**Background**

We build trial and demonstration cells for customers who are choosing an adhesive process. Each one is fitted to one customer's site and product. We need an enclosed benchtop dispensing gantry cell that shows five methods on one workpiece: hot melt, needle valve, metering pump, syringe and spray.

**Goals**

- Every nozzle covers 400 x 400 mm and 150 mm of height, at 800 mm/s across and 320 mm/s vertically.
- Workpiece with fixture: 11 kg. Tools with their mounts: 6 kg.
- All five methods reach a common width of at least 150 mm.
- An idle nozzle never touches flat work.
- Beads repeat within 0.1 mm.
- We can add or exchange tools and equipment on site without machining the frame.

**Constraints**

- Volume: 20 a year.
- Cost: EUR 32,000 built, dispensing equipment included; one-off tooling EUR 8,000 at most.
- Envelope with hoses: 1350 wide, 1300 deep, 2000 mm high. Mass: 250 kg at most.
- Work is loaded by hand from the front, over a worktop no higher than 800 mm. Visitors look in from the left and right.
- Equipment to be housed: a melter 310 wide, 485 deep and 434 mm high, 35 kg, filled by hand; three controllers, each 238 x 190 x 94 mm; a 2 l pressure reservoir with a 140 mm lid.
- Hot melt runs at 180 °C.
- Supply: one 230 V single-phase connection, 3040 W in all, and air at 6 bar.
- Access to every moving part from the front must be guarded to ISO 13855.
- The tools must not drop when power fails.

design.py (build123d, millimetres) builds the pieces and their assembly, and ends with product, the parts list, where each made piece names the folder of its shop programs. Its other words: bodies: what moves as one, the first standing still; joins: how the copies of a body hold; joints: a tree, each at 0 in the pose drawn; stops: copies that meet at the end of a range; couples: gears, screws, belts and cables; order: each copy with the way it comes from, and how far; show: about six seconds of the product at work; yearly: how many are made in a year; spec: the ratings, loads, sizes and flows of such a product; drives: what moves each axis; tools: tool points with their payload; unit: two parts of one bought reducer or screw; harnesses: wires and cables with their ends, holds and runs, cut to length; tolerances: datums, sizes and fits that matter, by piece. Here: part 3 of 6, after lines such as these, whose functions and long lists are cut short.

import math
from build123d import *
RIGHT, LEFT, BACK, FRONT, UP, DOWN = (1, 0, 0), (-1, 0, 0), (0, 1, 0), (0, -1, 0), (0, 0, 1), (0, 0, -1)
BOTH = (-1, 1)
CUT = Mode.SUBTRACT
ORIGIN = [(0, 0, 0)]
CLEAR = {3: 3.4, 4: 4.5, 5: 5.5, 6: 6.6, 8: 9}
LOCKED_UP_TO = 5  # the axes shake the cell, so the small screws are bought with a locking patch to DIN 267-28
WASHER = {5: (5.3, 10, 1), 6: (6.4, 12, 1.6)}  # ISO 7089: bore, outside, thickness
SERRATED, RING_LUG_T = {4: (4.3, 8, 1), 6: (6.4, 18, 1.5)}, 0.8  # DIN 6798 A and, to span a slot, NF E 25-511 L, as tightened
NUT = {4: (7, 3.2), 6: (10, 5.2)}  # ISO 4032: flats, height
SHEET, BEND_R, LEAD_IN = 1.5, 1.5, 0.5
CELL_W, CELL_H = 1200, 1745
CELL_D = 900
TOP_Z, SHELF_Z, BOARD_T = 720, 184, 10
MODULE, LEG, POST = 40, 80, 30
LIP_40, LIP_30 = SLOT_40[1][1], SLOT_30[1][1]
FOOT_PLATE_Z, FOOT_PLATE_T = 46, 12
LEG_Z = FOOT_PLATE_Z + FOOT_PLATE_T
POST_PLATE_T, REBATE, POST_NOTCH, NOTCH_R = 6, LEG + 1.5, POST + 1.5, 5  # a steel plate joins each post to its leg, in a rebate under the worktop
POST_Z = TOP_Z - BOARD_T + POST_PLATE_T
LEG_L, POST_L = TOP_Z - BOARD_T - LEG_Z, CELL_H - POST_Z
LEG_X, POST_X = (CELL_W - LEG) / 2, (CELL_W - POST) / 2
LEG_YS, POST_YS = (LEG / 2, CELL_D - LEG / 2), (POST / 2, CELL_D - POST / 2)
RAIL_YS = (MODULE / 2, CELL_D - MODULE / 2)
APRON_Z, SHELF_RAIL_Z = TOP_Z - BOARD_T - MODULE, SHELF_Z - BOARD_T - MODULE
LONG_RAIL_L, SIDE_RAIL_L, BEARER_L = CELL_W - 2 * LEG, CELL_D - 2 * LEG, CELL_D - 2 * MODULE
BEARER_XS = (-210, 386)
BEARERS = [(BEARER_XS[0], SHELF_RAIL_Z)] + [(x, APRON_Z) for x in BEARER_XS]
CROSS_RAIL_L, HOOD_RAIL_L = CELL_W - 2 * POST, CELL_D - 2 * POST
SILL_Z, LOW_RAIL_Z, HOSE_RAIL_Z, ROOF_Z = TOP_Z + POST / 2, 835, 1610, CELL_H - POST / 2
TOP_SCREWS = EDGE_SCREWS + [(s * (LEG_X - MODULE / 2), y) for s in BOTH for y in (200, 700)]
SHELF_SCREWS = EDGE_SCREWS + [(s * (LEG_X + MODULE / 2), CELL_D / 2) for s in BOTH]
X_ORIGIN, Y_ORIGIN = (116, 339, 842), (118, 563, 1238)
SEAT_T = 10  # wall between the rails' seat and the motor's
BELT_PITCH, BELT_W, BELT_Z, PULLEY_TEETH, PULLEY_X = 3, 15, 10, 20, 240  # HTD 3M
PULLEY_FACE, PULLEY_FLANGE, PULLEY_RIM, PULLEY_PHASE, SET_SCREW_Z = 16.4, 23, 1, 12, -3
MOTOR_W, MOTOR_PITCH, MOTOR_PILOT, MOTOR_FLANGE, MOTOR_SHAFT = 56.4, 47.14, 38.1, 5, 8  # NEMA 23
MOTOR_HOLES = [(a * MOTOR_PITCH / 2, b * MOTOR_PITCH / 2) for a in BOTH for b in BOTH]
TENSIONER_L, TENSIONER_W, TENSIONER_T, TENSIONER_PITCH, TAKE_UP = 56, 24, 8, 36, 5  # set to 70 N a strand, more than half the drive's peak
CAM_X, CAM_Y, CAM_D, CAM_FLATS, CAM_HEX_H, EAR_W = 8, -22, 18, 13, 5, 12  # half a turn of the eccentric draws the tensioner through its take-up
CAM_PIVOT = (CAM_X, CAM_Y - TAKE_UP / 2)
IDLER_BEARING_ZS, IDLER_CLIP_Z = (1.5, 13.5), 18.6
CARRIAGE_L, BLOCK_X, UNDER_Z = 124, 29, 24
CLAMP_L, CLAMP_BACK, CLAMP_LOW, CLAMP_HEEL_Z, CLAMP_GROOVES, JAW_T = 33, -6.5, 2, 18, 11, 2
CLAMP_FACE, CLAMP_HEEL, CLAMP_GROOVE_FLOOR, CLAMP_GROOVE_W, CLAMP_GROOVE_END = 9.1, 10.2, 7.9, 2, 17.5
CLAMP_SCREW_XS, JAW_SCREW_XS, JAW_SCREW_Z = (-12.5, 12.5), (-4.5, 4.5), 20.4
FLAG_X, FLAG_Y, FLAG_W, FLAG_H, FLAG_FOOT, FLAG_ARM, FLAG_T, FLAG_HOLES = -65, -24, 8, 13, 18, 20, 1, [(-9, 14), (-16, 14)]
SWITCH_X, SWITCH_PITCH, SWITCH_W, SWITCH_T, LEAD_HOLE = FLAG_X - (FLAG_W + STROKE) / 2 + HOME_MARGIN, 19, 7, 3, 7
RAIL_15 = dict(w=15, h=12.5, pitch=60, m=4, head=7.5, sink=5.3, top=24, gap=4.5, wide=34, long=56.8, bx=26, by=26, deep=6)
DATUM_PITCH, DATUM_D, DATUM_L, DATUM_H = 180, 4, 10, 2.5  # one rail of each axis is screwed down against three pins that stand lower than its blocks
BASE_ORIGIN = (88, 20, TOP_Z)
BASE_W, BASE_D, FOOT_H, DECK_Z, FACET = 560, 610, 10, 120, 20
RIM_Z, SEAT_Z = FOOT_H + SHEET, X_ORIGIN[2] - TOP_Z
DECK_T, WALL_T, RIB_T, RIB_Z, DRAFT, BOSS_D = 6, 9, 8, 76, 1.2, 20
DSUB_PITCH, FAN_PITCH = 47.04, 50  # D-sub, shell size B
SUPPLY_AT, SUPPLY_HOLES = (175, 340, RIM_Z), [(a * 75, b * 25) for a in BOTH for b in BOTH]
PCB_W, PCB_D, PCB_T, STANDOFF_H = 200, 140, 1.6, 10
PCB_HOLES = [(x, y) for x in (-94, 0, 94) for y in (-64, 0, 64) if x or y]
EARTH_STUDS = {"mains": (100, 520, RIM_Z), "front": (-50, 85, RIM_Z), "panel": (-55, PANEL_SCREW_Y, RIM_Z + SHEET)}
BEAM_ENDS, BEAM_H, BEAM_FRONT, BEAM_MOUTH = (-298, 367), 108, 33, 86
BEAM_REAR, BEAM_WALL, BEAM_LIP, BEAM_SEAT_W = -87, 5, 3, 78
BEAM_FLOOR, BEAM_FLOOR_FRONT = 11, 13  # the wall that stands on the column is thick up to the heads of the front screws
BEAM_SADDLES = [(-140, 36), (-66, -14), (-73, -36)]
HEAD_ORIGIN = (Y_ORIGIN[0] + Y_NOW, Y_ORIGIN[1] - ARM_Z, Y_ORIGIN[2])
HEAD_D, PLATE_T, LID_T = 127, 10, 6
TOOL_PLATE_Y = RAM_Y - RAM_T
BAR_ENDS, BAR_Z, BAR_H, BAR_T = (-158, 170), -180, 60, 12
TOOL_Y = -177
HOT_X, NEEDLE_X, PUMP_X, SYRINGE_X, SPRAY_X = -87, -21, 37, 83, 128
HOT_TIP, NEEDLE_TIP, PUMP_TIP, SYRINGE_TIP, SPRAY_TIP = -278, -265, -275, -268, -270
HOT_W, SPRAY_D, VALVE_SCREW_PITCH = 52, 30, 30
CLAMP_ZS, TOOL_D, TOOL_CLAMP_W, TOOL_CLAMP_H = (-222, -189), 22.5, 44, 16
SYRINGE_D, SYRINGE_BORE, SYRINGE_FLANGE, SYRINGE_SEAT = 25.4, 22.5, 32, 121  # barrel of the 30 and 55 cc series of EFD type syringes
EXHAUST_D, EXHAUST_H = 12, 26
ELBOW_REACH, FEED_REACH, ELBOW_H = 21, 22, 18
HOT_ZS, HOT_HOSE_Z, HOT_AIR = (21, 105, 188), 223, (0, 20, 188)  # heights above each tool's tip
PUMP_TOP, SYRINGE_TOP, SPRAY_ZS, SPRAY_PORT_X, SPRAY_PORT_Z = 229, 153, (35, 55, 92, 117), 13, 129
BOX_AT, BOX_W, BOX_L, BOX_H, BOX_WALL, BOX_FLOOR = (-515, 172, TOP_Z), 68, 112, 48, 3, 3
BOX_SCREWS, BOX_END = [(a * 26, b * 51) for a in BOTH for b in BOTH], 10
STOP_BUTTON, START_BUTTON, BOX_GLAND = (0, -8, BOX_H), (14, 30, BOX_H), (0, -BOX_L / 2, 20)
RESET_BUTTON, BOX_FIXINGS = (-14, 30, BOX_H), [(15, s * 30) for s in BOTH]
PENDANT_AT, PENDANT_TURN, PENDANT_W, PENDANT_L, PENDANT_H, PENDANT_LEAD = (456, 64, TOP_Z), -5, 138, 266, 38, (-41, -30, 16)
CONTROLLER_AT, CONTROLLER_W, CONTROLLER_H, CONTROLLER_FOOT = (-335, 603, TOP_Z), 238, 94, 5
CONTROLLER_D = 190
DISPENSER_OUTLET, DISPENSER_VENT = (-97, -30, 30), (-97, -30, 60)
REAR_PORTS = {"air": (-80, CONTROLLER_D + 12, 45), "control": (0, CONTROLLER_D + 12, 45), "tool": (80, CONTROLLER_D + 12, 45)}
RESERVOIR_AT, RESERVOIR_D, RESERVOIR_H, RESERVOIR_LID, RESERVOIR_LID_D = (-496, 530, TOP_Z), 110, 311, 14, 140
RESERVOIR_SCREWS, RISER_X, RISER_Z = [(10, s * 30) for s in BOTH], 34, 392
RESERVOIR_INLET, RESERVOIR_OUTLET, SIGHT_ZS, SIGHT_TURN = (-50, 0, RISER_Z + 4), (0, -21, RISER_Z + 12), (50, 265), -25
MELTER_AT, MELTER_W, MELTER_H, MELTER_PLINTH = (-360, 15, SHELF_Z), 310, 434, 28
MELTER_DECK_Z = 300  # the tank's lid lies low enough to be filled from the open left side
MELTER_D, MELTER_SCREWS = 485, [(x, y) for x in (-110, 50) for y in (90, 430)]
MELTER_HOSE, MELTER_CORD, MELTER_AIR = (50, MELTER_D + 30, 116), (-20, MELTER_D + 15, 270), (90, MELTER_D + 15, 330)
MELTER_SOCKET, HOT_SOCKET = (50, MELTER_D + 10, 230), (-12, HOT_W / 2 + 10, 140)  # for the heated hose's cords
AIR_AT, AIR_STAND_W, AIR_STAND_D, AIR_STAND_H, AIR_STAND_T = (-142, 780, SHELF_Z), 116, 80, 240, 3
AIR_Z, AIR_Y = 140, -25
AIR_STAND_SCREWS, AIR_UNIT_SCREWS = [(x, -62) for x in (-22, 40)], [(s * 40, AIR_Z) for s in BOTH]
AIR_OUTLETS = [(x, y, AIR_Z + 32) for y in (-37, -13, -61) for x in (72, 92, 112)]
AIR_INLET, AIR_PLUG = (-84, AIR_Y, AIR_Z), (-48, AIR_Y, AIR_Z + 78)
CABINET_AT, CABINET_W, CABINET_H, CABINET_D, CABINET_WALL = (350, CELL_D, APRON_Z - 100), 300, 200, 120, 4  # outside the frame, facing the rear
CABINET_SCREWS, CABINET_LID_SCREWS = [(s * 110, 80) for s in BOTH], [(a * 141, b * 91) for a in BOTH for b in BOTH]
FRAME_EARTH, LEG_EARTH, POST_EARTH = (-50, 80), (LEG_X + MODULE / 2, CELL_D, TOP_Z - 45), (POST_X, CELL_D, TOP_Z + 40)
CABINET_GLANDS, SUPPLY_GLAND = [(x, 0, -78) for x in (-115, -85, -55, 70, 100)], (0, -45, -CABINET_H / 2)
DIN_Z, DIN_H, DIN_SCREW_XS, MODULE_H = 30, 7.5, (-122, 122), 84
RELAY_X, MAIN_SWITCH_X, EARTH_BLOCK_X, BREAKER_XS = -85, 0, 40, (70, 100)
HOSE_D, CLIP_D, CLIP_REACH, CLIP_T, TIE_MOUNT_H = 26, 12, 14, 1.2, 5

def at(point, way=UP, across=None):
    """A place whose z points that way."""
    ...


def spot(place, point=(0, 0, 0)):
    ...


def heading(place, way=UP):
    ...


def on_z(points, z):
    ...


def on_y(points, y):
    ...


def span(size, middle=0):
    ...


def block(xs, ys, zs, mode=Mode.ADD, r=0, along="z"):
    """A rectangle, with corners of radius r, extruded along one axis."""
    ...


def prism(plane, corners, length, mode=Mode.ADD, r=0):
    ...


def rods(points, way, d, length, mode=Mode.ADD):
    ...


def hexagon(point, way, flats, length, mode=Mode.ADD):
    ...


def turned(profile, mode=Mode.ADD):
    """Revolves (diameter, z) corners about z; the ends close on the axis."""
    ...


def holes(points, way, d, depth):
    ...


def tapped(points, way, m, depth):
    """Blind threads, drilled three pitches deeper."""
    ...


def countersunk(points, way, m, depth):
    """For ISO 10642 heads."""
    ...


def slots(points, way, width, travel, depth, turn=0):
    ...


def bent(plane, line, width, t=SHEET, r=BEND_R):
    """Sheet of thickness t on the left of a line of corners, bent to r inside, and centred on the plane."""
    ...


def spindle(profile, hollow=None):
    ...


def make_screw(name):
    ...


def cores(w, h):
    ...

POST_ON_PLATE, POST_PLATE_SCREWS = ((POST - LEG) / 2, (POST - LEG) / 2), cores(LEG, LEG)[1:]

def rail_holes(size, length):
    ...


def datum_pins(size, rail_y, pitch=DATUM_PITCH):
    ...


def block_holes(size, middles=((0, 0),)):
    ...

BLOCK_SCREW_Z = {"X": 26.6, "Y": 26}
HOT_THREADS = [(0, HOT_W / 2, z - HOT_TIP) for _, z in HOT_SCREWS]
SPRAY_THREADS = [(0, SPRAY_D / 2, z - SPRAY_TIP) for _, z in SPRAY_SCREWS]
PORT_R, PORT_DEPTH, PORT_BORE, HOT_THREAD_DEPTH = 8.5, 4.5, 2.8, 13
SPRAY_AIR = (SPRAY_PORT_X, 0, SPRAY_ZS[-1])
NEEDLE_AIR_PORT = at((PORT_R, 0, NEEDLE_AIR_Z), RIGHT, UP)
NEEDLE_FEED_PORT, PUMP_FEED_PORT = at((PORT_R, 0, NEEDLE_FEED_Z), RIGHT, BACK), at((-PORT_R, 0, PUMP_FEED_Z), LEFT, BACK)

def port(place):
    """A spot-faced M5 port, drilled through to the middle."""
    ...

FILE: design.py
def make_hot_valve_cylinder():
    low, high = HOT_ZS[1:]
    with BuildPart() as cylinder:
        block(span(HOT_W), span(HOT_W), (low, high), r=4)
        chamfer(cylinder.edges().group_by(Axis.Z)[0], 0.6)
        turned([(24, low), (24, low + 46)], CUT)
        holes([HOT_AIR], DOWN, 5, PORT_DEPTH)
        rods([HOT_SOCKET], FRONT, 14, 10)
        rods([(-HOT_W / 2, 0, z) for z in (low + 36, high - 12)], LEFT, 8, 4)
        holes(HOT_THREADS[1:], FRONT, 5, HOT_THREAD_DEPTH)
    return cylinder.part


def make_hot_valve_needle():
    seat, piston = HOT_ZS[0] + 2, HOT_ZS[1] + 12
    return spindle([(1, seat - 1), (4, seat), (4, piston), (24, piston), (24, piston + 8)])


def make_hot_valve_spring():
    return spindle([(14, HOT_ZS[1] + 20), (14, HOT_ZS[1] + 46)], [(11, HOT_ZS[1] + 20), (11, HOT_ZS[1] + 46)])


def make_hot_valve_heater():
    return spindle([(10, 0), (10, 60)])


def make_hose_union():
    with BuildPart() as union:
        turned([(20, HOT_ZS[2]), (20, HOT_ZS[2] + 12), (25, HOT_ZS[2] + 12), (25, HOT_HOSE_Z)])  # 9/16-18 UNF swivel
        hexagon((0, 0, HOT_ZS[2]), UP, 22, 9)
        holes([(0, 0, HOT_HOSE_Z)], DOWN, 6, HOT_HOSE_Z - HOT_ZS[2])
    return union.part


def make_needle_valve_body():
    with BuildPart() as body:
        turned([(1.6, 0), (5, 7), (20, 9), (20, 15), (TOOL_D, 16), (TOOL_D, 100), (25, 100), (25, 106), (12, 106), (12, 126), (14, 126), (14, 144), (12, 146)])
        turned([(0.6, 0), (0.6, 10), (5, 13), (5, 32), (3, 32), (3, 66), (12, 66), (12, 100)], CUT)
        port(NEEDLE_AIR_PORT)
        port(NEEDLE_FEED_PORT)
    return body.part


def make_needle_valve_piston():
    return spindle([(0.6, 10), (3, 16), (3, 76), (12, 76), (12, 82)])


def make_needle_valve_spring():
    return spindle([(9, 82), (9, 100)], [(7, 82), (7, 100)])


def elbow(reach):
    """A push-in elbow on an M5 stem, sold with its sealing ring; the tube leaves along x."""
    length = reach - PORT_R
    with BuildPart() as fitting:
        turned([(5, -3.5), (5, 0), (7, 0), (7, length)])
        hexagon((0, 0, 0), UP, 7.5, 5)
        rods([(-5, 0, length)], RIGHT, 11, ELBOW_H + 5)
        holes([(0, 0, -3.5)], UP, PORT_BORE, length + 3.5)
        holes([(-2, 0, length)], RIGHT, 4, ELBOW_H + 2)
    return fitting.part


def make_air_elbow():
    return elbow(ELBOW_REACH)


def make_feed_elbow():
    return elbow(FEED_REACH)


def make_exhaust_valve():
    """Vents a tool's cylinder on the spot, through its side holes, as soon as the pilot line falls."""
    with BuildPart() as valve:
        turned([(5, -3.5), (5, 0), (9, 0), (9, 4), (EXHAUST_D, 4), (EXHAUST_D, EXHAUST_H)])
        hexagon((0, 0, 0), UP, 10, 4)
        holes([(0, 0, -3.5)], UP, PORT_BORE, EXHAUST_H + 3.5)
        for way in (LEFT, RIGHT):
            holes([(-way[0] * EXHAUST_D / 2, 0, 9)], way, 3, 3)
    return valve.part


def make_pump_body():
    with BuildPart() as body:
        turned([(7, 32), (10, 36), (10, 45), (20, 45), (20, 76)])
        turned([(2, 32), (2, 46), (4, 46), (4, 64)], CUT)
        port(PUMP_FEED_PORT)
    return body.part


def make_pump_drive():
    return spindle([(TOOL_D, 76), (TOOL_D, 94), (36, 94), (36, 114), (40, 114), (40, 119), (45, 121), (45, 141), (44, 142), (45, 143), (45, 181), (41, 184),
                    (22, 190), (14, 200), (12, PUMP_TOP)])


def make_pump_tip():
    return spindle([(1.6, 0), (3, 18), (9, 20), (9, 32)], [(0.8, 0), (0.8, 32)])


def make_syringe_barrel():
    return spindle([(7, 24), (10, 26), (10, 38), (SYRINGE_D, 44), (SYRINGE_D, 124), (SYRINGE_FLANGE, 124), (SYRINGE_FLANGE, 126)],
                   [(2, 24), (2, 38), (SYRINGE_BORE, 45), (SYRINGE_BORE, 126)])


def make_syringe_piston():
    return spindle([(4, 88), (SYRINGE_BORE, 95), (SYRINGE_BORE, 100)])


def make_syringe_adapter():
    with BuildPart() as adapter:
        block(span(38), span(42), (SYRINGE_SEAT, 132), r=8)
        turned([(24, 132), (22, 138), (14, 140), (13, SYRINGE_TOP)])
        turned([(SYRINGE_D, SYRINGE_SEAT), (SYRINGE_D, 124), (SYRINGE_FLANGE, 124), (SYRINGE_FLANGE, 126), (2.5, 126), (2.5, SYRINGE_TOP)], CUT)
    return adapter.part


def make_syringe_tip():
    return spindle([(1.6, 0), (5, 14), (12, 16), (12, 24)], [(0.8, 0), (0.8, 24)])


def make_spray_valve():
    low, high = SPRAY_ZS[0], SPRAY_ZS[-1]
    with BuildPart() as valve:
        for z0, z1 in zip(SPRAY_ZS, SPRAY_ZS[1:]):  # air cap block, fluid block, cylinder
            block(span(40), span(SPRAY_D), (z0 + 1, z1), r=2)
        block(span(38), span(SPRAY_D - 2), (low, high), r=1)
        turned([(3, 0), (13, 8), (13, 16), (10, 16), (10, high + 14), (9, high + 14), (9, high + 30), (7, high + 32)])
        rods([(-SPRAY_PORT_X, 0, SPRAY_PORT_Z)], DOWN, 9, SPRAY_PORT_Z - high)
        holes([SPRAY_AIR], DOWN, 5, PORT_DEPTH)
        holes([(s * 12, -SPRAY_D / 2, 72) for s in BOTH], BACK, 4, 4)
        holes(SPRAY_THREADS, FRONT, 5, 9)
    return valve.part


# ---------------------------------------------------------------- controllers, about the middle of the front at the feet

PANEL_T = 2
DISPENSER_KEYS = [(x, 36) for x in (36, 48, 60, 80, 92)]


def make_controller_case():
    with BuildPart() as case:
        block(span(CONTROLLER_W), (0, CONTROLLER_D), (CONTROLLER_FOOT, CONTROLLER_H), r=4, along="y")
        block((28, 100), (0, 1), (26, 46), CUT)
        rods([(s * 95, y, 0) for s in BOTH for y in (22, CONTROLLER_D - 22)], UP, 18, CONTROLLER_FOOT)
        rods(REAR_PORTS.values(), FRONT, 12, 12)
    return case.part


def controller_panel():
    block(span(CONTROLLER_W - 4), (-PANEL_T, 0), (CONTROLLER_FOOT + 2, CONTROLLER_H - 2), r=3, along="y")


def make_dispenser_panel():
    with BuildPart() as panel:
        controller_panel()
        for x, z in DISPENSER_KEYS:
            block(span(9, x), (-PANEL_T, 0), span(16, z), CUT)
    return panel.part


def make_dispenser_keys():
    with BuildPart() as keys:
        block((28, 100), (0, 1), (26, 46))
        for x, z in DISPENSER_KEYS:
            block(span(9, x), (-PANEL_T - 1.5, 0), span(16, z))
    return keys.part


def make_pump_controller_panel():
    with BuildPart() as panel:
        controller_panel()
    return panel.part


def keypad(columns, rows, pitch, key):
    with BuildPart() as pad:
        block(span(columns * pitch + 2), span(rows * pitch + 2), (0, 1), r=2)
        with GridLocations(pitch, pitch, columns, rows):
            Box(key, key, 3, align=(Align.CENTER, Align.CENTER, Align.MIN))
    return pad.part


def make_pump_controller_keypad():
    return keypad(4, 4, 15, 11)


def window(w, h, t=1.5):
    with BuildPart() as pane:
        block(span(w), span(h), (0, t), r=1)
    return pane.part


def make_controller_display():
    return window(64, 16)


def fluted_knob(d, h):
    with BuildPart() as knob:
        turned([(d, 0), (d, h - 2), (d - 4, h)])
        with Locations((0, 0, 3)), PolarLocations(d / 2 + 0.02 * d, 10):
            Cylinder(0.07 * d, h, align=(Align.CENTER, Align.CENTER, Align.MIN), mode=CUT)
    return knob.part


def make_dispenser_knob():
    return fluted_knob(40, 22)


def make_pump_controller_knob():
    return fluted_knob(20, 15)


def make_rocker():
    with BuildPart() as rocker:
        block(span(14), span(31), (0, 2), r=1)
        prism(Plane.YZ.offset(-5), [(-12, 2), (12, 2), (12, 7), (0, 3.5), (-12, 3)], 10)
    return rocker.part


def make_gauge_bezel():
    with BuildPart() as bezel:
        turned([(46, 0), (46, 7), (44, 8)])
        turned([(38, 2), (38, 8)], CUT)
        rods(ORIGIN, UP, 5, 6)
        prism(Plane.XY.offset(5), [(-6, -3), (-5, -5), (14, 10)], 0.6)  # pointer
    return bezel.part


def make_gauge_dial():
    with BuildPart() as dial:
        turned([(38, 2), (38, 4.5)])
        holes(ORIGIN, UP, 5, 5)
        with Locations((0, 0, 4.5)), PolarLocations(15.5, 11, -45, 270, endpoint=True):
            Box(4, 0.7, 0.8, mode=CUT)
    return dial.part


def make_dispenser_port():
    with BuildPart() as coupler:
        hexagon((0, 0, 0), UP, 14, 4)
        turned([(11, 4), (11, -DISPENSER_OUTLET[1] - PANEL_T)])
        holes(ORIGIN, UP, 4, 12)
    return coupler.part


# ---------------------------------------------------------------- pressure reservoir

LID_TOP = RESERVOIR_H + RESERVOIR_LID


def make_reservoir_tank():
    d, flange = RESERVOIR_D, RESERVOIR_H - 10
    with BuildPart() as tank:
        turned([(d + 4, 0), (d + 4, 89), (d, 89), (d, flange), (RESERVOIR_LID_D - 12, flange), (RESERVOIR_LID_D - 12, RESERVOIR_H)])
        side = Rot(Z=SIGHT_TURN)  # a level tube between two plugged bosses
        rods([spot(side, (0, -d / 2 - 9, SIGHT_ZS[0]))], UP, 10, SIGHT_ZS[1] - SIGHT_ZS[0])
        with Locations(*[side * at((0, -d / 2 - 18, z), BACK) for z in SIGHT_ZS]):
            Cylinder(12, 24, align=(Align.CENTER, Align.CENTER, Align.MIN))
            Cylinder(5, 6, mode=CUT)
        turned([(d - 30, 16), (d - 6, 28), (d - 6, RESERVOIR_H)], CUT)
        holes(on_z(RESERVOIR_SCREWS, 0), UP, 6, 11)
    return tank.part


def make_reservoir_lid():
    with BuildPart() as lid:
        turned([(8, 24), (8, RESERVOIR_H), (RESERVOIR_LID_D, RESERVOIR_H), (RESERVOIR_LID_D, LID_TOP - 2), (RESERVOIR_LID_D - 4, LID_TOP)])  # with its dip tube
        with Locations((0, 0, LID_TOP - 2)), PolarLocations(RESERVOIR_LID_D / 2 - 9, 4):
            Cylinder(8, 14, align=(Align.CENTER, Align.CENTER, Align.MIN))
        for x, top in ((-RISER_X, RISER_Z - 8), (0, RISER_Z + 4), (RISER_X, RISER_Z + 18)):
            rods([(x, 0, LID_TOP)], UP, 13, top - LID_TOP)
            hexagon((x, 0, LID_TOP + 36), UP, 17, 14)
        block(span(20, RISER_X), span(20), span(22, RISER_Z), r=3)  # vent cock
        holes([(0, 0, 24)], UP, 5, RISER_Z)
    return lid.part


def make_reservoir_regulator():
    with BuildPart() as regulator:
        block((-RISER_X - 9, -16), span(22), (RISER_Z - 8, RISER_Z + 18), r=5, along="y")
        rods([RESERVOIR_INLET], RIGHT, 11, 9)
    return regulator.part


def make_reservoir_outlet():
    with BuildPart() as outlet:
        block((-15, 22), (-9, 14), (RISER_Z + 4, RISER_Z + 20), r=3)
        turned([(8, RISER_Z + 20), (8, RISER_Z + 34), (13, RISER_Z + 34), (13, RISER_Z + 55), (9, RISER_Z + 57)])  # relief valve
        rods([RESERVOIR_OUTLET], BACK, 14, 12)
        holes([RESERVOIR_OUTLET], BACK, 6, 24)
        holes([(0, 0, RISER_Z + 4)], UP, 5, 8)
    return outlet.part


def make_vent_lever():
    x, z = RISER_X, RISER_Z + 18
    with BuildPart() as lever:
        prism(Plane.XZ.offset(-4), [(x - 6, z), (x + 25, z), (x + 26, z + 30), (x + 22, z + 56), (x + 14, z + 56), (x + 12, z + 30), (x + 16, z + 4), (x - 6, z + 4)], 8, r=1.5)
    return lever.part


def make_vent_silencer():
    with BuildPart() as silencer:
        rods([(RISER_X + 10, 0, RISER_Z)], RIGHT, 20, 44)
        chamfer(silencer.edges().filter_by(GeomType.CIRCLE), 2)
    return silencer.part


# ---------------------------------------------------------------- melter, about the middle of its front on the shelf

MELTER_FRONT, MELTER_SEAM, MELTER_BAY = 15, -42, ((-135, 110), (170, MELTER_D - 20), (60, MELTER_DECK_Z - 12))
MELTER_LID = ((MELTER_BAY[0][0], 10), MELTER_BAY[1], (MELTER_BAY[2][1], MELTER_DECK_Z))
CONSOLE_XS, CONSOLE_ZS, CONSOLE_RIM = (-4, 136), (72, 403), 9
CONSOLE_X = sum(CONSOLE_XS) / 2
MELTER_LAMPS = [(CONSOLE_X + (30 if k > 3 else -30), 2, 262 - 23 * k) for k in range(6)]


def make_melter_body():
    left = -MELTER_W / 2
    with BuildPart() as body:
        prism(Plane.XY, [(left + 14, MELTER_FRONT), (MELTER_SEAM, MELTER_FRONT), (MELTER_SEAM, 150), (130, 150), (130, MELTER_D), (left, MELTER_D), (left, 50)], MELTER_H)
        prism(Plane.XY, [(MELTER_SEAM, MELTER_FRONT), (66, MELTER_FRONT), (100, 80), (100, 150), (MELTER_SEAM, 150)], MELTER_PLINTH)
        block((-124, -65), (0, MELTER_FRONT + 8), (100, 405), CUT, 3, "y")
        block((left, 12), (160, MELTER_D), (MELTER_DECK_Z, MELTER_H), CUT)
        for room in (MELTER_BAY, MELTER_LID, ((18, 110), MELTER_BAY[1], (MELTER_BAY[2][1], MELTER_H - 10))):
            block(*room, CUT, 10)
        slots([(left, 220 + 20 * k, 190) for k in range(10)], RIGHT, 6, 110, 3, 90)  # louvres
        holes([MELTER_HOSE], FRONT, 22, 50)
        rods([MELTER_CORD], FRONT, 20, 15)
        rods([MELTER_AIR], FRONT, 12, 15)
        rods([MELTER_SOCKET], FRONT, 23, 10)
        holes(on_z(MELTER_SCREWS, 0), UP, 6, 12)
    return body.part


def make_melter_cover():
    right = MELTER_W / 2
    with BuildPart() as cover:
        prism(Plane.XY.offset(MELTER_PLINTH), [(MELTER_SEAM, MELTER_FRONT), (120, MELTER_FRONT), (right, 120), (right, 350), (130, 350), (130, 150), (MELTER_SEAM, 150)],
              MELTER_H - MELTER_PLINTH)
        slots([(MELTER_SEAM + 14, MELTER_FRONT, 318)], BACK, 10, 26, 3, 90)  # finger catch
    return cover.part


def console_face(ys, mode=Mode.ADD):
    block((CONSOLE_XS[0] + CONSOLE_RIM, CONSOLE_XS[1] - CONSOLE_RIM), ys, (CONSOLE_ZS[0] + CONSOLE_RIM, CONSOLE_ZS[1] - CONSOLE_RIM), mode, 2, "y")


def make_melter_console():
    (x0, x1), (z0, z1) = CONSOLE_XS, CONSOLE_ZS
    with BuildPart() as console:
        prism(Plane.XY.offset(z0), [(x0, 0), (x1, 0), (x1, 63), (120, MELTER_FRONT), (x0, MELTER_FRONT)], z1 - z0)
        chamfer(console.faces().sort_by(Axis.Y)[0].edges(), 3)
        console_face((0, 4), CUT)
    return console.part


def make_melter_keypad():
    with BuildPart() as pad:
        console_face((2, 4))
        for k in (-1, 0, 1):
            block(span(18, CONSOLE_X + 29 * k), (0.5, 2), span(18, 292), r=2, along="y")
        for x, _, z in MELTER_LAMPS:
            block(span(56, CONSOLE_X + (9 if x < CONSOLE_X else -9)), (1.2, 2), (z - 7, z))
    return pad.part


def make_melter_display():
    return window(74, 21)


def make_melter_lamp():
    return window(14, 14)


def make_melter_isolator():
    with BuildPart() as isolator:
        turned([(58, 0), (58, 9), (54, 12)])
        turned([(42, 4), (46, 12)], CUT)
        block(span(11), span(46), (4, 22), r=4)
        holes([(0, -10, 22)], DOWN, 6, 10)
    return isolator.part


def make_melter_lid():
    with BuildPart() as lid:
        block(*MELTER_LID, r=10)
        slots([(-62, 200, MELTER_DECK_Z)], DOWN, 20, 80, 8)
    return lid.part


def make_melt_tank():
    floor, rim = MELTER_BAY[2]
    with BuildPart() as tank:
        block((-125, 20), (190, 445), (floor, rim - 8), r=14)
        block((-117, 12), (198, 437), (floor + 25, rim), CUT, 8)
        for k in range(5):  # heated fins
            block(span(6, -97 + 22 * k), (215, 400), (floor + 25, floor + 95))
        holes([(20, 420, floor + 34)], LEFT, 14, 9)
    return tank.part

def make_melter_manifold():
    floor = MELTER_BAY[2][0]
    with BuildPart() as manifold:
        block((20, 100), (300, MELTER_BAY[1][1]), (floor, floor + 80))
        rods([MELTER_HOSE], FRONT, 22, 50)  # 9/16-18 UNF nipple
        hexagon((MELTER_HOSE[0], 300, MELTER_HOSE[2]), FRONT, 32, 14)  # filter plug
        holes([MELTER_HOSE], FRONT, 8, 190)
        holes([(20, 420, floor + 34)], RIGHT, 14, 36)
        holes([(MELTER_HOSE[0], 420, floor + 80)], DOWN, 16, 56)
    return manifold.part


def make_melter_pump():
    return spindle([(36, 0), (36, 110), (12, 110), (12, 150), (58, 150), (58, 162), (54, 162), (54, 248), (58, 248), (58, 260)], [(16, 0), (16, 70)])


# ---------------------------------------------------------------- air group, about the foot of its stand

def make_air_stand():
    t = AIR_STAND_T
    with BuildPart() as stand:
        bent(Plane.YZ, [(-AIR_STAND_D, 0), (t, 0), (t, AIR_STAND_H)], AIR_STAND_W, t, t)
        holes(on_z(AIR_STAND_SCREWS, 0), UP, 7, t)
        holes(on_y(AIR_UNIT_SCREWS, 0), BACK, 6, t)
    return stand.part


def make_air_regulator():
    with BuildPart() as body:
        block(span(50), (2 * AIR_Y, -6), span(56, AIR_Z), r=5)
        block(span(100), (-8, 0), span(24, AIR_Z))
        rods([(0, AIR_Y, AIR_Z)], UP, 36, 32)
        holes(on_y(AIR_UNIT_SCREWS, 0), FRONT, 5, 8)
    return body.part


def make_air_filter_bowl():
    return spindle([(8, -92), (8, -80), (28, -76), (38, -64), (38, -10), (42, -10), (42, 0)], [(24, -72), (33, -62), (33, 0)])


def make_air_regulator_knob():
    return fluted_knob(32, 64)


def make_air_dump_valve():
    with BuildPart() as valve:
        block((-70, -25), (-46, -8), span(50, AIR_Z), r=3)
        block(span(30, AIR_PLUG[0]), span(24, AIR_Y), (AIR_Z + 25, AIR_PLUG[2] - 10), r=3)  # coil
        rods([AIR_PLUG], DOWN, 12, 10)
        rods([(AIR_PLUG[0], AIR_Y, AIR_Z - 25)], DOWN, 22, 62)  # silencer
        rods([AIR_INLET], RIGHT, 16, 14)  # G1/4
    return valve.part


def make_air_manifold():
    with BuildPart() as manifold:
        block((25, 60), (-44, -8), span(36, AIR_Z))
        block((60, 124), (-72, -2), span(36, AIR_Z), r=2)
        rods(AIR_OUTLETS, DOWN, 13, 14)
        for x, _, _ in AIR_OUTLETS[:3]:
            hexagon((x, -72, AIR_Z), FRONT, 13, 4)
    return manifold.part


def make_air_pilot_valve():
    with BuildPart() as valve:
        block(span(18), span(40), (-50, 0), r=2)
        block(span(20), span(28), (-84, -50), r=3)
    return valve.part


def make_air_lift_valve():
    with BuildPart() as valve:
        block(span(15), (0, 14), span(32), r=1)
        block(span(14), (14, 32), span(22), r=2)
    return valve.part


def make_spray_regulator():
    return fluted_knob(22, 34)


# ---------------------------------------------------------------- button box and pendant

def make_button_box():
    with BuildPart() as box:
        block(span(BOX_W), span(BOX_L), (BOX_FLOOR, BOX_H), r=4)
        block(span(BOX_W - 2 * BOX_WALL), span(BOX_L - 2 * BOX_END), (0, BOX_H - BOX_WALL), CUT, 8)
        holes([STOP_BUTTON, START_BUTTON, RESET_BUTTON], DOWN, 16.2, BOX_WALL)
        holes([BOX_GLAND], BACK, 16, BOX_END)
        tapped(on_z(BOX_SCREWS, BOX_FLOOR), UP, 3, 11)
    return box.part


def make_button_box_floor():
    with BuildPart() as floor:
        block(span(BOX_W), span(BOX_L), (0, BOX_FLOOR), r=4)
        countersunk(on_z(BOX_SCREWS, 0), UP, 3, BOX_FLOOR)
        holes(on_z(BOX_FIXINGS, 0), UP, 5.4, BOX_FLOOR)
    return floor.part


def make_stop_button():
    with BuildPart() as button:
        turned([(15, -28), (15, -12), (16, -12), (16, 0), (20, 0), (20, 5), (14, 5), (14, 13), (30, 15), (30, 24), (24, 27)])
        for x in span(8):
            for y in span(6):
                block(span(0.5, x), span(2.8, y), (-34, -28))
    return button.part


def push_button(bezel, top):
    with BuildPart() as button:
        turned([(15, -22), (15, -12), (16, -12), (16, 0), (21, 0), (21, bezel), (16, bezel), (16, top - 1), (14, top)])
        for x in span(8):
            block(span(0.5, x), span(2.8), (-28, -22))
    return button.part


def make_start_button():
    return push_button(7, 12)


def make_reset_button():
    return push_button(2, 4)


def make_pendant_case():
    half, waist = PENDANT_W / 2, PENDANT_W / 2 - 4
    side = [(waist, 0), (waist, 140), (half + 4, 170), (half + 4, PENDANT_L)]
    with BuildPart() as case:
        prism(Plane.XY, side + [(-x, y) for x, y in side[::-1]], PENDANT_H, r=14)
        fillet(case.edges().group_by(Axis.Z)[-1], 8)
        fillet(case.edges().group_by(Axis.Z)[0], 4)
        block(span(106), span(144, 88), (PENDANT_H - 2, PENDANT_H), CUT, 3)
        block(span(112), span(66, 214), (PENDANT_H - 2, PENDANT_H), CUT, 2)
    return case.part


def make_pendant_keypad():
    return keypad(6, 8, 17, 13)


def make_pendant_display():
    return window(110, 64)


def make_pendant_boot():
    return spindle([(20, 0), (20, 12), (16, 14), (12, -PENDANT_LEAD[1])])


# ---------------------------------------------------------------- electrics of the robot; panel parts have z = 0 on the panel's face

def make_controller_board():
    with BuildPart() as board:
        block(span(PCB_W), span(PCB_D), (0, PCB_T), r=3)
        holes(on_z(PCB_HOLES, 0), UP, 3.2, PCB_T)
    return board.part


SUPPLY_TERMINALS = {name: (107.5, 9.5 * (k - 4), 12) for k, name in enumerate("L N PE -1 -2 -3 +1 +2 +3".split())}


def make_power_supply():
    with BuildPart() as supply:
        block(span(215), span(115), (0, 30))
        block((92, 108), (-45, 45), (18, 30), CUT)
        rods([(100, y, 18) for _, y, _ in SUPPLY_TERMINALS.values()], UP, 6.5, 2)
        slots([(-10 + 14 * k, 0, 30) for k in range(7)], DOWN, 5, 80, 1, 90)
        holes([(-60, 0, 30)], DOWN, 58, 2)  # its fan
        holes(on_z(SUPPLY_HOLES, 0), UP, 4, 5)
    return supply.part


def make_fan():
    with BuildPart() as fan:
        block(span(60), span(60), (0, 25), r=4)
        holes(ORIGIN, UP, 57, 25)
        rods(ORIGIN, UP, 26, 23)
        block(span(58), span(3), (0, 3))
        block(span(3), span(58), (0, 3))
        with Locations((0, 0, 14)), PolarLocations(19.5, 7):
            Box(15, 1, 18, rotation=(35, 0, 0))
        holes([(x, y, 0) for x in span(FAN_PITCH) for y in span(FAN_PITCH)], UP, CLEAR[4], 25)
    return fan.part


def snap_in(w, h, depth, rim):
    """A body for a cut-out of w x h, with a sprung barb at each end."""
    block(span(w + 2 * rim), span(h + 2 * rim), (0, 2), r=1.5)
    block(span(w - 0.4), span(h - 0.4), (-depth, 0), r=1.2)
    for s in BOTH:
        x = w / 2 - 0.2
        prism(Plane.XZ.offset(-3), [(s * x, -SHEET - 0.1), (s * (x + 0.7), -SHEET - 0.1), (s * x, -SHEET - 4)], 6)
        block((s * (x - 1), s * (x - 2.2)), span(h), (-depth, 0), CUT)


INLET_TABS = {name: (x, 0, -32) for name, x in (("L", 12), ("N", 0), ("PE", -12))}


def make_mains_inlet():
    with BuildPart() as inlet:
        snap_in(47.5, 27.5, 24, 1.5)
        block((-4, 20), (-6, 10.5), (-15, 2), CUT, 2)  # IEC 60320 C14
        for x, y, tip in ((1, 0, -3), (15, 0, -3), (8, 4, 0.5)):
            block(span(2, x), span(4, y), (-15, tip))
        block((-2, 18), (-12.5, -8), (2, 3))  # fuse drawer
        prism(Plane.YZ.offset(-19), [(-9, 2), (9, 2), (9, 6), (0, 3.5), (-9, 3)], 11)
        for x, y, z in INLET_TABS.values():
            block(span(0.8, x), span(4.8, y), (z, -24))
    return inlet.part


def make_program_display():
    with BuildPart() as display:
        snap_in(45, 14, 9, 1.5)
        block(span(30, 4), span(9), (1.5, 2), CUT)
    return display.part


def make_ready_lamp():
    return spindle([(6.6, -9), (8.7, -SHEET - 0.1), (7.8, -SHEET - 0.1), (7.8, 0), (10, 0), (10, 1.5), (6, 2), (4, 4.5)], [(5.6, -9), (5.6, 0)])


def make_round_socket():
    with BuildPart() as socket:
        block(span(34), span(30), (0, 3), r=5)
        turned([(16, -14), (16, -9), (20, -9), (20, 13)])
    return socket.part


ROUND_PLUG_L, DSUB_NOSE, DSUB_PLUG_L = 46, 5, 44


def make_round_plug():
    return spindle([(28, 4), (30, 5), (30, 16), (24, 18), (24, 32), (15, 38), (13, ROUND_PLUG_L)], [(20, 4), (20, 13)])


def make_dsub_socket():
    posts = [(x, 0, -SHEET) for x in span(DSUB_PITCH)]
    with BuildPart() as socket:
        block(span(53), span(12.5), (-SHEET - 1, -SHEET), r=1)
        block(span(38.4), span(8), (-10, DSUB_NOSE), r=2.5)
        rods(posts, DOWN, 5.5, 5)
        holes(posts, DOWN, 3, 5)
    return socket.part


def make_jack_post():
    with BuildPart() as post:
        hexagon((0, 0, 0), UP, 5, DSUB_NOSE)
        rods(ORIGIN, DOWN, 3, 6)
        holes([(0, 0, DSUB_NOSE)], DOWN, 3, 4)
    return post.part


def make_pendant_plug():
    side = [(28, DSUB_NOSE), (28, 18), (19, 22), (19, 30), (8, DSUB_PLUG_L)]
    with BuildPart() as plug:
        prism(Plane.XZ.offset(-8), side + [(-x, z) for x, z in side[::-1]], 16, r=1.5)
        block(span(39.6), span(9.2), (0.5, DSUB_NOSE), r=3)
        block(span(38.6), span(8.2), (0.5, DSUB_NOSE), CUT, 2.5)
        rods([(x, 0, 1.6) for x in span(DSUB_PITCH)], UP, 3, 26)  # captive thumb screws
        rods([(x, 0, 26) for x in span(DSUB_PITCH)], UP, 7, 12)
    return plug.part


# ---------------------------------------------------------------- control box, about the middle of its back

CABINET_FRONT, DIN_Y = CABINET_WALL - CABINET_D, -CABINET_WALL - 7


def make_control_box():
    with BuildPart() as box:
        block(span(CABINET_W), (CABINET_FRONT, 0), span(CABINET_H), r=6, along="y")
        block(span(CABINET_W - 2 * CABINET_WALL), (CABINET_FRONT, -CABINET_WALL), span(CABINET_H - 2 * CABINET_WALL), CUT)
        for x, z in CABINET_LID_SCREWS:
            block(span(12, x), (CABINET_FRONT, 0), span(12, z))
        rods([(x, DIN_Y, DIN_Z) for x in DIN_SCREW_XS], BACK, 14, 7)
        holes([(x, DIN_Y, DIN_Z) for x in DIN_SCREW_XS], BACK, 4, 10)
        holes(on_y(CABINET_LID_SCREWS, CABINET_FRONT), BACK, 4, 12)
        holes(on_y(CABINET_SCREWS, 0), FRONT, CLEAR[6], CABINET_WALL)
        holes(on_y([FRAME_EARTH], 0), FRONT, 20, CABINET_WALL)
        holes(CABINET_GLANDS, FRONT, 16, CABINET_WALL)
        holes([SUPPLY_GLAND], UP, 16, CABINET_WALL)
    return box.part


def make_control_box_lid():
    floor, left, right = DIN_Y - DIN_H - 46, MAIN_SWITCH_X - 24, BREAKER_XS[1] + 15
    with BuildPart() as lid:
        block(span(CABINET_W), (-CABINET_D, CABINET_FRONT), span(CABINET_H), r=6, along="y")
        block((left - 3, right + 3), (CABINET_FRONT, floor), span(62, DIN_Z), r=6, along="y")  # a well in which the toggles stand
        block((left, right), (-CABINET_D, floor - 3), span(56, DIN_Z), CUT, 3, "y")
        for x, width in ((MAIN_SWITCH_X, 37), *[(x, 19) for x in BREAKER_XS]):
            block(span(width, x), (-CABINET_D, floor), span(46, DIN_Z), CUT)
        holes(on_y(CABINET_LID_SCREWS, -CABINET_D), BACK, CLEAR[4], CABINET_WALL)
    return lid.part


def make_din_rail():
    half = [(13.5, 0), (13.5, DIN_H - 1), (17.5, DIN_H - 1), (17.5, DIN_H), (12.5, DIN_H), (12.5, 1)]  # EN 60715, 35 x 7.5
    with BuildPart() as rail:
        prism(Plane.YZ.offset(-132), half + [(-y, z) for y, z in half[::-1]], 264)
        holes([(x, 0, 0) for x in DIN_SCREW_XS], UP, CLEAR[4], 1)
    return rail.part


def din_module(width, shoulder, nose, toggle=False):
    """A device that clips over the rail; z = 0 on the rail's face."""
    with BuildPart() as module:
        block(span(width), span(MODULE_H), (0, shoulder))
        block(span(width), span(45), (shoulder, nose))
        for s in BOTH:
            block(span(width), (s * 18.7, s * 20), (0, 10), CUT)
            block(span(width), (s * 16.5, s * 17.5), (0, 10), CUT)
            prism(Plane.YZ.offset(-width / 2), [(s * y, z) for y, z in ((17.5, 0), (17.5, -1), (16.9, -1), (17.7, -3.5), (18.7, -3.5), (18.7, 0))], width)
        if toggle:
            block(span(width - 6), (2, 9), (nose, nose + 8))
    return module.part


def make_main_switch():
    with BuildPart() as switch:
        add(din_module(36, 44, 62, True))
        block(span(3), (-21, -10), (62, 76))  # eye for a padlock, which holds the toggle off
        holes([(-2, -15.5, 70)], RIGHT, 6, 4)
    return switch.part


def make_circuit_breaker():
    return din_module(18, 44, 62, True)


def make_earth_block():
    return din_module(24, 36, 42)


def make_safety_relay():
    return din_module(45, 78, 92)


# ---------------------------------------------------------------- places and order of assembly

PLACES, BODIES, JOINS = {}, {"frame": []}, []
HERE = Location()


class Bench:
    """Places copies, and notes the steps in which they go together. Points and ways are in the bench's frame."""

    def __init__(self, name=None, frame=HERE, body="frame", steps=None):
        self.name, self.frame, self.body, self.steps = name, frame, body, [] if steps is None else steps

    def on(self, frame=HERE, body=None):
        return Bench(self.name, self.frame * frame, body or self.body, self.steps)

    def aside(self, name, frame=HERE, body=None):
        return Bench(name, self.frame * frame, body or self.body)

    def place(self, piece, place=HERE, body=None):
        PLACES.setdefault(piece, []).append(self.frame * place)
        name = f"{piece}-{len(PLACES[piece])}"
        BODIES.setdefault(body or self.body, []).append(name)
        return name

    def step(self, names, way=None, travel=60, **more):
        self.steps.append({"put": names, **({"from": heading(self.frame, way), "travel": travel} if way else {}), **more})
        return names

    def fit(self, piece, place=HERE, way=None, travel=60, **joins):
        name = self.step([self.place(piece, place)], way, travel)[0]
        JOINS.extend([name, other, how] for how, other in joins.items())
        return name

    def fit_all(self, piece, points, way, travel=30, across=None, come=None, **joins):
        names = self.step([self.place(piece, at(p, way, across)) for p in points], come or way, travel)
        JOINS.extend([name, other, how] for name in names for how, other in joins.items())
        return names

    def screws(self, size, points, way, washer=False):
        """Screws whose heads bear on these points and face that way."""
        kind, thread = size.split()
        m, length = map(int, thread[1:].split("x"))
        if washer:
            self.fit_all(f"Washer M{m}", points, way, 10)
            points = [tuple(a + WASHER[m][2] * b for a, b in zip(p, way)) for p in points]
        return self.fit_all(f"{kind} screw {thread}" + " with nylon lock patch" * (m <= LOCKED_UP_TO), points, way, length + 2)

    def dowels(self, size, pair, way, into, come=None):
        """A round pin pressed into a copy, and a diamond pin set beside it in retaining compound."""
        self.fit_all(f"Dowel {size}", pair[:1], way, come=come, press=into)
        self.fit_all(f"Diamond pin {size}", pair[1:], way, across=tuple(Vector(pair[1]) - Vector(pair[0])), come=come, glue=into)

    def unit(self, parts, way=None, travel=60):
        """The parts of one bought unit: each a piece, or (piece, place), or (piece, place, body)."""
        return self.step([self.place(part) if isinstance(part, str) else self.place(*part) for part in parts], way, travel)

    def lead(self, count, *moves):
        """The last steps come by these moves, listed from their place outward."""
        for step in self.steps[-count:]:
            del step["from"], step["travel"]
            step["path"] = moves

    def take(self, group, way=None, travel=60):
        self.steps.append({"group": group.name, "steps": group.steps})
        self.step(["@" + group.name], way, travel)


def copies(piece, shape):
    return [place * shape for place in PLACES[piece]]


def screw_copies(piece):
    return copies(piece, make_screw(piece))


BASE, X_AXIS, Y_AXIS, HEAD = Pos(*BASE_ORIGIN), at(X_ORIGIN, UP, BACK), at(Y_ORIGIN, FRONT, RIGHT), Pos(*HEAD_ORIGIN)
BOX, RESERVOIR, MELTER, AIR = (Pos(*p) for p in (BOX_AT, RESERVOIR_AT, MELTER_AT, AIR_AT))
PENDANT, CABINET = Location(PENDANT_AT, PENDANT_TURN), Location(CABINET_AT, 180)
CONTROLLERS = [Pos(*CONTROLLER_AT) * Pos(0, 0, k * CONTROLLER_H) for k in range(3)]
HOT, NEEDLE, PUMP, SYRINGE, SPRAY = (Pos(x, TOOL_Y, z) for x, z in ((HOT_X, HOT_TIP), (NEEDLE_X, NEEDLE_TIP), (PUMP_X, PUMP_TIP), (SYRINGE_X, SYRINGE_TIP), (SPRAY_X, SPRAY_TIP)))
UNDER_WORKTOP = (0, 0, -130), (0, -CELL_D, 0)
SIDES = {-1: "left", 1: "right"}
RAILS = {"Long rail": (MODULE, LEG, LONG_RAIL_L, RIGHT), "Shelf rail": (MODULE, LEG, SIDE_RAIL_L, BACK), "Side apron": (LEG, LEG, SIDE_RAIL_L, BACK),
         "Bearer": (MODULE, LEG, BEARER_L, BACK), "Cross rail": (POST, POST, CROSS_RAIL_L, RIGHT), "Hood rail": (POST, POST, HOOD_RAIL_L, BACK)}


# Mounts for cable ties, by the copy that carries them: place, the way they face, the way the bundle runs
FLOOR_Z, CEILING_Z, HEAD_FACE_Y = TOP_Z + RIM_Z, TOP_Z + DECK_Z - DECK_T, HEAD_ORIGIN[1] - PLATE_T
TIE_MOUNTS = {
    "Tray-1": {name: ((x, y, FLOOR_Z), UP, along) for name, x, y, along in (
        ("mains", 262, 535, BACK), ("supply lead", 150, 470, RIGHT), ("fan", 120, 522, RIGHT), ("fan board", 37, 450, BACK), ("box socket", -150, 110, BACK), ("display", -115, 110, BACK),
        ("pendant socket", 16, 110, BACK), ("safety board", 104, 400, BACK), ("safety socket", 20, 550, BACK), ("output board", 126, 400, BACK), ("output socket", -20, 550, BACK))},
    "Base-1": {name: ((x, y, CEILING_Z), DOWN, BACK) for name, x, y in (("X home", 130, 230), ("X axis", 110, 430), ("Y axis", -132, 440), ("Z axis", -108, 440))},
    "Beam-1": {name: ((x, 625, Y_ORIGIN[2] - BEAM_H / 2 + BEAM_FLOOR), UP, RIGHT) for name, x in (("beam", -70), ("beam middle", 105), ("Y motor", 260))},
    "Beam-1, behind": {name: (spot(Y_AXIS, point), BACK, along) for name, point, along in zip(
        ("conduit bend", "conduit", "loom"), on_z(BEAM_SADDLES, BEAM_REAR), ((0.28, 0, -0.96), RIGHT, RIGHT))},
    "Head plate-1": {name: ((149, HEAD_FACE_Y, z), FRONT, UP) for name, z in (("brake", 1238), ("Z home", 1446))},
    "Tool plate-1": {"spray feed": (spot(HEAD, (20, TOOL_PLATE_Y, BAR_Z + 26)), BACK, RIGHT)},
    "Worktop-1": {name: ((x, y, TOP_Z), UP, along) for name, x, y, along in (
        *[(f"{SIDES[s]} {end}", s * 559, y, BACK) for s in BOTH for end, y in (("front", 70), ("middle", 420), ("rear", 820))],
        ("safety cable", 20, 800, BACK), ("outputs", -90, 770, RIGHT), ("controls", -230, 838, RIGHT), ("air", -190, 866, RIGHT), ("air left", -470, 866, RIGHT),
        ("robot cord", 180, 830, BACK))},
    "Long rail-3": {name: ((x, CELL_D, APRON_Z), BACK, along) for name, x, along in (
        ("left apron", -470, RIGHT), ("right apron", 510, UP), ("valve cable", -160, UP), ("spray air", -125, UP), ("air drop", -90, UP), ("safety drop", 35, UP), ("cord drop", 175, UP))}
    | {name: ((x, RAIL_YS[1], APRON_Z - MODULE), DOWN, RIGHT) for name, x in (("left under", -280), ("middle under", -10), ("safety under", 260))},
    "Bearer-2": {"melter cord": ((BEARER_XS[0], 680, APRON_Z - MODULE), DOWN, RIGHT)},
    "Bearer-3": {"right under": ((BEARER_XS[1], 770, APRON_Z - MODULE), DOWN, RIGHT)},
    "Air stand-1": {"stand": (spot(AIR, (0, AIR_STAND_T, AIR_STAND_H - 15)), BACK, RIGHT)},
    "Cross rail-1": {name: ((x, CELL_D, LOW_RAIL_Z), BACK, UP) for name, x in (("hose drop", 130), ("tube drop", 85))},
    "Cross rail-2": {name: ((x, POST_YS[1] + way[1] * POST / 2, HOSE_RAIL_Z), way, UP) for name, x, way in (
        ("hose", -190, FRONT), ("tube", -225, FRONT), ("hose behind", -24, BACK), ("tube behind", -70, BACK))}}
HOLDERS, EARTHS = {}, {}


def fit_ties(bench, on, come=None, travel=10, piece="Tie mount", join="glue"):
    for name, (point, way, along) in TIE_MOUNTS[on].items():
        place = at(point, way, along)
        HOLDERS[name] = Bench(body=bench.body, steps=bench.steps).fit(piece, place, come or way, travel, **({join: on} if join else {})), place


def fit_earth_stud(bench, name, sheet):
    """A stud clinched into bare metal; two ring lugs lie between its nuts."""
    own, seat = bench.on(Pos(*EARTH_STUDS[name])), SERRATED[4][2] + NUT[4][1]
    own.fit("Earth stud", Pos(0, 0, -SHEET), DOWN, 20, press=sheet)
    own.fit("Serrated washer M4", HERE, UP, 20)
    EARTHS[name] = own.fit("Earth nut", Pos(0, 0, SERRATED[4][2]), UP, 20), own.frame * Pos(0, 0, seat)
    own.fit("Earth nut", Pos(0, 0, seat + 2 * RING_LUG_T), UP, 20)


def fit_earth_screw(bench, name, place, screw, m):
    """A screw that holds only a ring lug, on a washer that bites through the coat."""
    own, seat = bench.on(place), (0, 0, SERRATED[m][2])
    EARTHS[name] = own.fit(f"Serrated washer M{m}", HERE, UP, 20), own.frame * Pos(*seat)
    own.screws(screw, [seat], UP)


def fit_clip(bench, name, place, screw):
    own = bench.on(place)
    HOLDERS[name] = own.fit("Loom clip", HERE, UP, 20), own.frame
    own.screws(screw, [(0, 0, 2 * CLIP_T)], UP)


def rail_with_screws(name, piece, middle, nuts=(), gaskets=()):
    """A rail with a connector screw in each core, the nuts of its top slots, and its gaskets."""
    w, h, length, along = RAILS[piece]
    bench = Bench(name)
    own = bench.on(at(middle, along) * Pos(0, 0, -length / 2))
    rail, lip = own.fit(piece), LIP_40 if w > POST else LIP_30
    own.screws("Button M8x20", on_z(cores(w, h), -lip), DOWN)
    own.screws("Button M8x20", on_z(cores(w, h), length + lip), UP)
    for x, y in nuts:
        across, ahead = (y - middle[1], x - middle[0]) if along == RIGHT else (x - middle[0], y - middle[1])
        if abs(across) < w / 2:
            way = [math.copysign(a, ahead) for a in along]
            bench.fit("Slot nut", at((x, y, middle[2] + h / 2 - lip), UP, along), way, length / 2 - abs(ahead) + 30)
    for mouth in gaskets:
        fit_gasket(bench, "Cross gasket" if along == RIGHT else "Side gasket", rail, middle, mouth, along)
    return bench


def fit_gasket(bench, piece, member, middle, mouth, along):
    lip = Vector(middle) + Vector(mouth) * POST / 2
    return bench.fit(piece, at(lip, along, tuple(Vector(mouth).cross(Vector(along)))), mouth, 20, snap=member)


def build_stand(cell):
    for s in BOTH:
        for y, end, turn in zip(LEG_YS, ("front", "rear"), (0, 180)):
            leg = Bench(f"{end} {SIDES[s]} leg", Location((s * LEG_X, y, 0), turn))
            leg.fit("Leg", Pos(0, 0, LEG_Z))
            leg.fit("Foot plate", Pos(0, 0, FOOT_PLATE_Z), DOWN)
            leg.screws("Countersunk M8x30", on_z(cores(LEG, LEG), FOOT_PLATE_Z), DOWN)
            if (s, end) == (1, "rear"):
                bond = Bench(steps=leg.steps).on(at(LEG_EARTH, BACK, UP))
                bond.fit("Slot nut", Pos(0, 0, -LIP_40), RIGHT)
                fit_earth_screw(bond, "leg", HERE, "Button M6x12", 6)
            foot = leg.aside(f"{end} {SIDES[s]} foot")
            foot.unit(["Foot pad", "Foot stud"])
            foot.fit("Foot lock nut", Pos(0, 0, FOOT_PLATE_Z - 6), UP)
            leg.take(foot, DOWN)
            cell.take(leg, UP if cell.steps else None)
    for level, z, side_piece, side_x, nuts in (("shelf", SHELF_RAIL_Z, "Shelf rail", LEG_X + MODULE / 2, SHELF_SCREWS), ("apron", APRON_Z, "Side apron", LEG_X, TOP_SCREWS)):
        drop = TOP_Z + MODULE - z
        ladder = Bench(f"{level} ladder")
        ladder.take(rail_with_screws(f"rear {level} rail", "Long rail", (0, RAIL_YS[1], z), nuts))
        if level == "apron":  # nuts for the frame's earth stud and the control box
            for x, height in sorted([FRAME_EARTH, *CABINET_SCREWS], reverse=True):
                ladder.on(CABINET).fit("Slot nut", at((x, LIP_40, height), FRONT), LEFT, CELL_W / 3)
        for k, x in enumerate(x for x, height in BEARERS if height == z):
            ladder.take(rail_with_screws(f"{level} bearer {k + 1}", "Bearer", (x, CELL_D / 2, z)), RIGHT if x > 0 else LEFT, LONG_RAIL_L / 2)
        ladder.take(rail_with_screws(f"front {level} rail", "Long rail", (0, RAIL_YS[0], z), nuts), RIGHT, LONG_RAIL_L)
        cell.take(ladder, UP, drop)
        for s in BOTH:
            cell.take(rail_with_screws(f"{SIDES[s]} {level} rail", side_piece, (s * side_x, CELL_D / 2, z), nuts), UP, drop)
        if level == "shelf":
            cell.fit("Shelf", Pos(0, 0, SHELF_Z), UP, drop)
            cell.screws("Countersunk M6x20", on_z(SHELF_SCREWS, SHELF_Z), UP)
    for s, turns in zip(BOTH, ((0, 270), (90, 180))):
        for piece, y, leg_y, turn in zip(("Front post", "Rear post"), POST_YS, LEG_YS, turns):
            post, corner = Bench(f"{SIDES[s]} {piece.lower()}"), Location((s * LEG_X, leg_y, TOP_Z - BOARD_T), turn)
            post.fit(piece, Pos(s * POST_X, y, POST_Z))
            post.fit("Post plate", corner, DOWN)
            post.on(corner).screws("Countersunk M8x20", on_z([POST_ON_PLATE], 0), DOWN)  # ends below the sill's key hole
            cell.take(post, UP)
            cell.on(corner).screws("Countersunk M8x20", on_z(POST_PLATE_SCREWS, POST_PLATE_T), UP)
    cell.fit("Worktop", Pos(0, 0, TOP_Z), UP, POST_L + 2 * BOARD_T)
    cell.screws("Countersunk M6x20", on_z(TOP_SCREWS, TOP_Z), UP)


def fit_bearing(bench, size, z, way, inner, outer, y=0):
    return bench.unit([(f"Bearing {size} inner", Pos(0, y, z), inner), (f"Bearing {size} outer", Pos(0, y, z), outer)], way, 30)


def fit_home_switch(bench):
    bench.fit("Home switch", HERE, UP)
    bench.screws("Button M3x8", [(0, y, SWITCH_T) for y in span(SWITCH_PITCH)], UP)


def fit_home_flag(bench):
    bench.fit("Home flag", HERE, UP)
    bench.screws("Button M3x6", on_z(FLAG_HOLES, FLAG_T), UP)


def fit_datum_pins(bench, points, wall):
    bench.fit_all(f"Dowel {DATUM_D}x{DATUM_L}", on_z(points, DATUM_H - DATUM_L), UP, press=wall)


def fit_rail(bench, piece, size, length):
    bench.fit(piece, HERE, UP)
    bench.screws("Cap M4x16" if size is RAIL_15 else "Cap M3x10", [(x, 0, size["h"] - size["sink"]) for x in rail_holes(size, length)], UP)


def build_belt_axis(bench, wall, axis, body, now, size, length, rail_y, carriage, deck):
    """Rails, motor, idler, belt, guide blocks and carriage."""
    fit_datum_pins(bench, datum_pins(size, rail_y), wall)
    for s in BOTH:  # the rail without pins follows the other: its screws are tightened one by one as the carriage is run along
        fit_rail(bench.on(Pos(0, s * rail_y)), f"{axis} rail", size, length)
    drive, rotor = bench.aside(f"{axis} motor", Pos(PULLEY_X, 0)), f"{axis} rotor"
    drive.on(Pos(0, 0, -SEAT_T)).unit(["Belt motor caps", "Belt motor stator", ("Belt motor rotor", HERE, rotor)])
    drive.on(body=rotor).fit("Drive pulley", HERE, UP)
    drive.on(body=rotor).screws("Set M4x5", [(8.5, 0, SET_SCREW_Z)], RIGHT)  # on the flat
    drive.on(body=rotor).screws("Set M4x5", [(0, 9, SET_SCREW_Z)], BACK)
    tensioner = bench.aside(f"{axis} tensioner", Pos(-PULLEY_X, 0))
    pin = tensioner.fit("Idler pin", HERE, UP, press=tensioner.fit("Tensioner", Pos(0, 0, -SEAT_T)))
    bench.take(tensioner, DOWN, 150)
    bench.screws("Cap M5x16", [(x, 0, -SEAT_T - TENSIONER_T) for x in span(TENSIONER_PITCH, -PULLEY_X)], DOWN, washer=True)
    cam = bench.on(Pos(-PULLEY_X, 0, -SEAT_T))
    cam.fit("Tension eccentric", HERE, DOWN, 150)
    cam.screws("Cap M4x20", on_z([CAM_PIVOT], -TENSIONER_T - CAM_HEX_H), DOWN)
    idler = bench.aside(f"{axis} idler", Pos(-PULLEY_X, 0), f"{axis} idler")
    pulley = idler.fit("Idler pulley")
    for z, way in zip(IDLER_BEARING_ZS, (DOWN, UP)):
        JOINS.extend([race, seat, "press"] for race, seat in zip(fit_bearing(idler, 685, z, way, "frame", idler.body), (pin, pulley)))
    bench.take(idler, UP)
    bench.fit("Idler clip", Pos(-PULLEY_X, 0, IDLER_CLIP_Z), LEFT, 15)
    bench.take(drive, DOWN, 150)
    # an endless belt, slipped over the flanges while the idler is slack and the motor, still off its pilot, is tipped toward it
    bench.step([bench.place(f"{axis} belt", Pos(0, 0, BELT_Z - BELT_W / 2))], in_place="wound")
    bench.screws("Cap M4x12", [(PULLEY_X + x, y, -SEAT_T - MOTOR_FLANGE) for x, y in MOTOR_HOLES], DOWN)
    moving = bench.on(Pos(now, 0), body)
    moving.fit("Belt clamp", HERE, UP)
    moving.fit("Belt plate", HERE, UP)
    moving.screws("Button M3x8", [(x, CLAMP_HEEL + JAW_T, JAW_SCREW_Z) for x in JAW_SCREW_XS], BACK)
    for x in (BLOCK_X, -BLOCK_X):
        moving.fit_all(f"{axis} guide block", [(x, s * rail_y, 0) for s in BOTH], UP, 400, come=LEFT)
    flagged = moving.aside(f"{axis} carriage")
    flagged.fit(carriage)
    fit_home_flag(flagged.on(at((FLAG_X, FLAG_Y, UNDER_Z), DOWN, LEFT)))
    moving.take(flagged, UP)
    moving.screws("Cap M4x8" if size is RAIL_15 else "Cap M3x16", on_z(block_holes(size, [(a * BLOCK_X, b * rail_y) for a in BOTH for b in BOTH]), BLOCK_SCREW_Z[axis]), UP)
    moving.screws("Countersunk M4x16", [(x, 0, deck) for x in CLAMP_SCREW_XS], UP)
    fit_home_switch(bench.on(Pos(SWITCH_X, FLAG_Y)))
    return moving
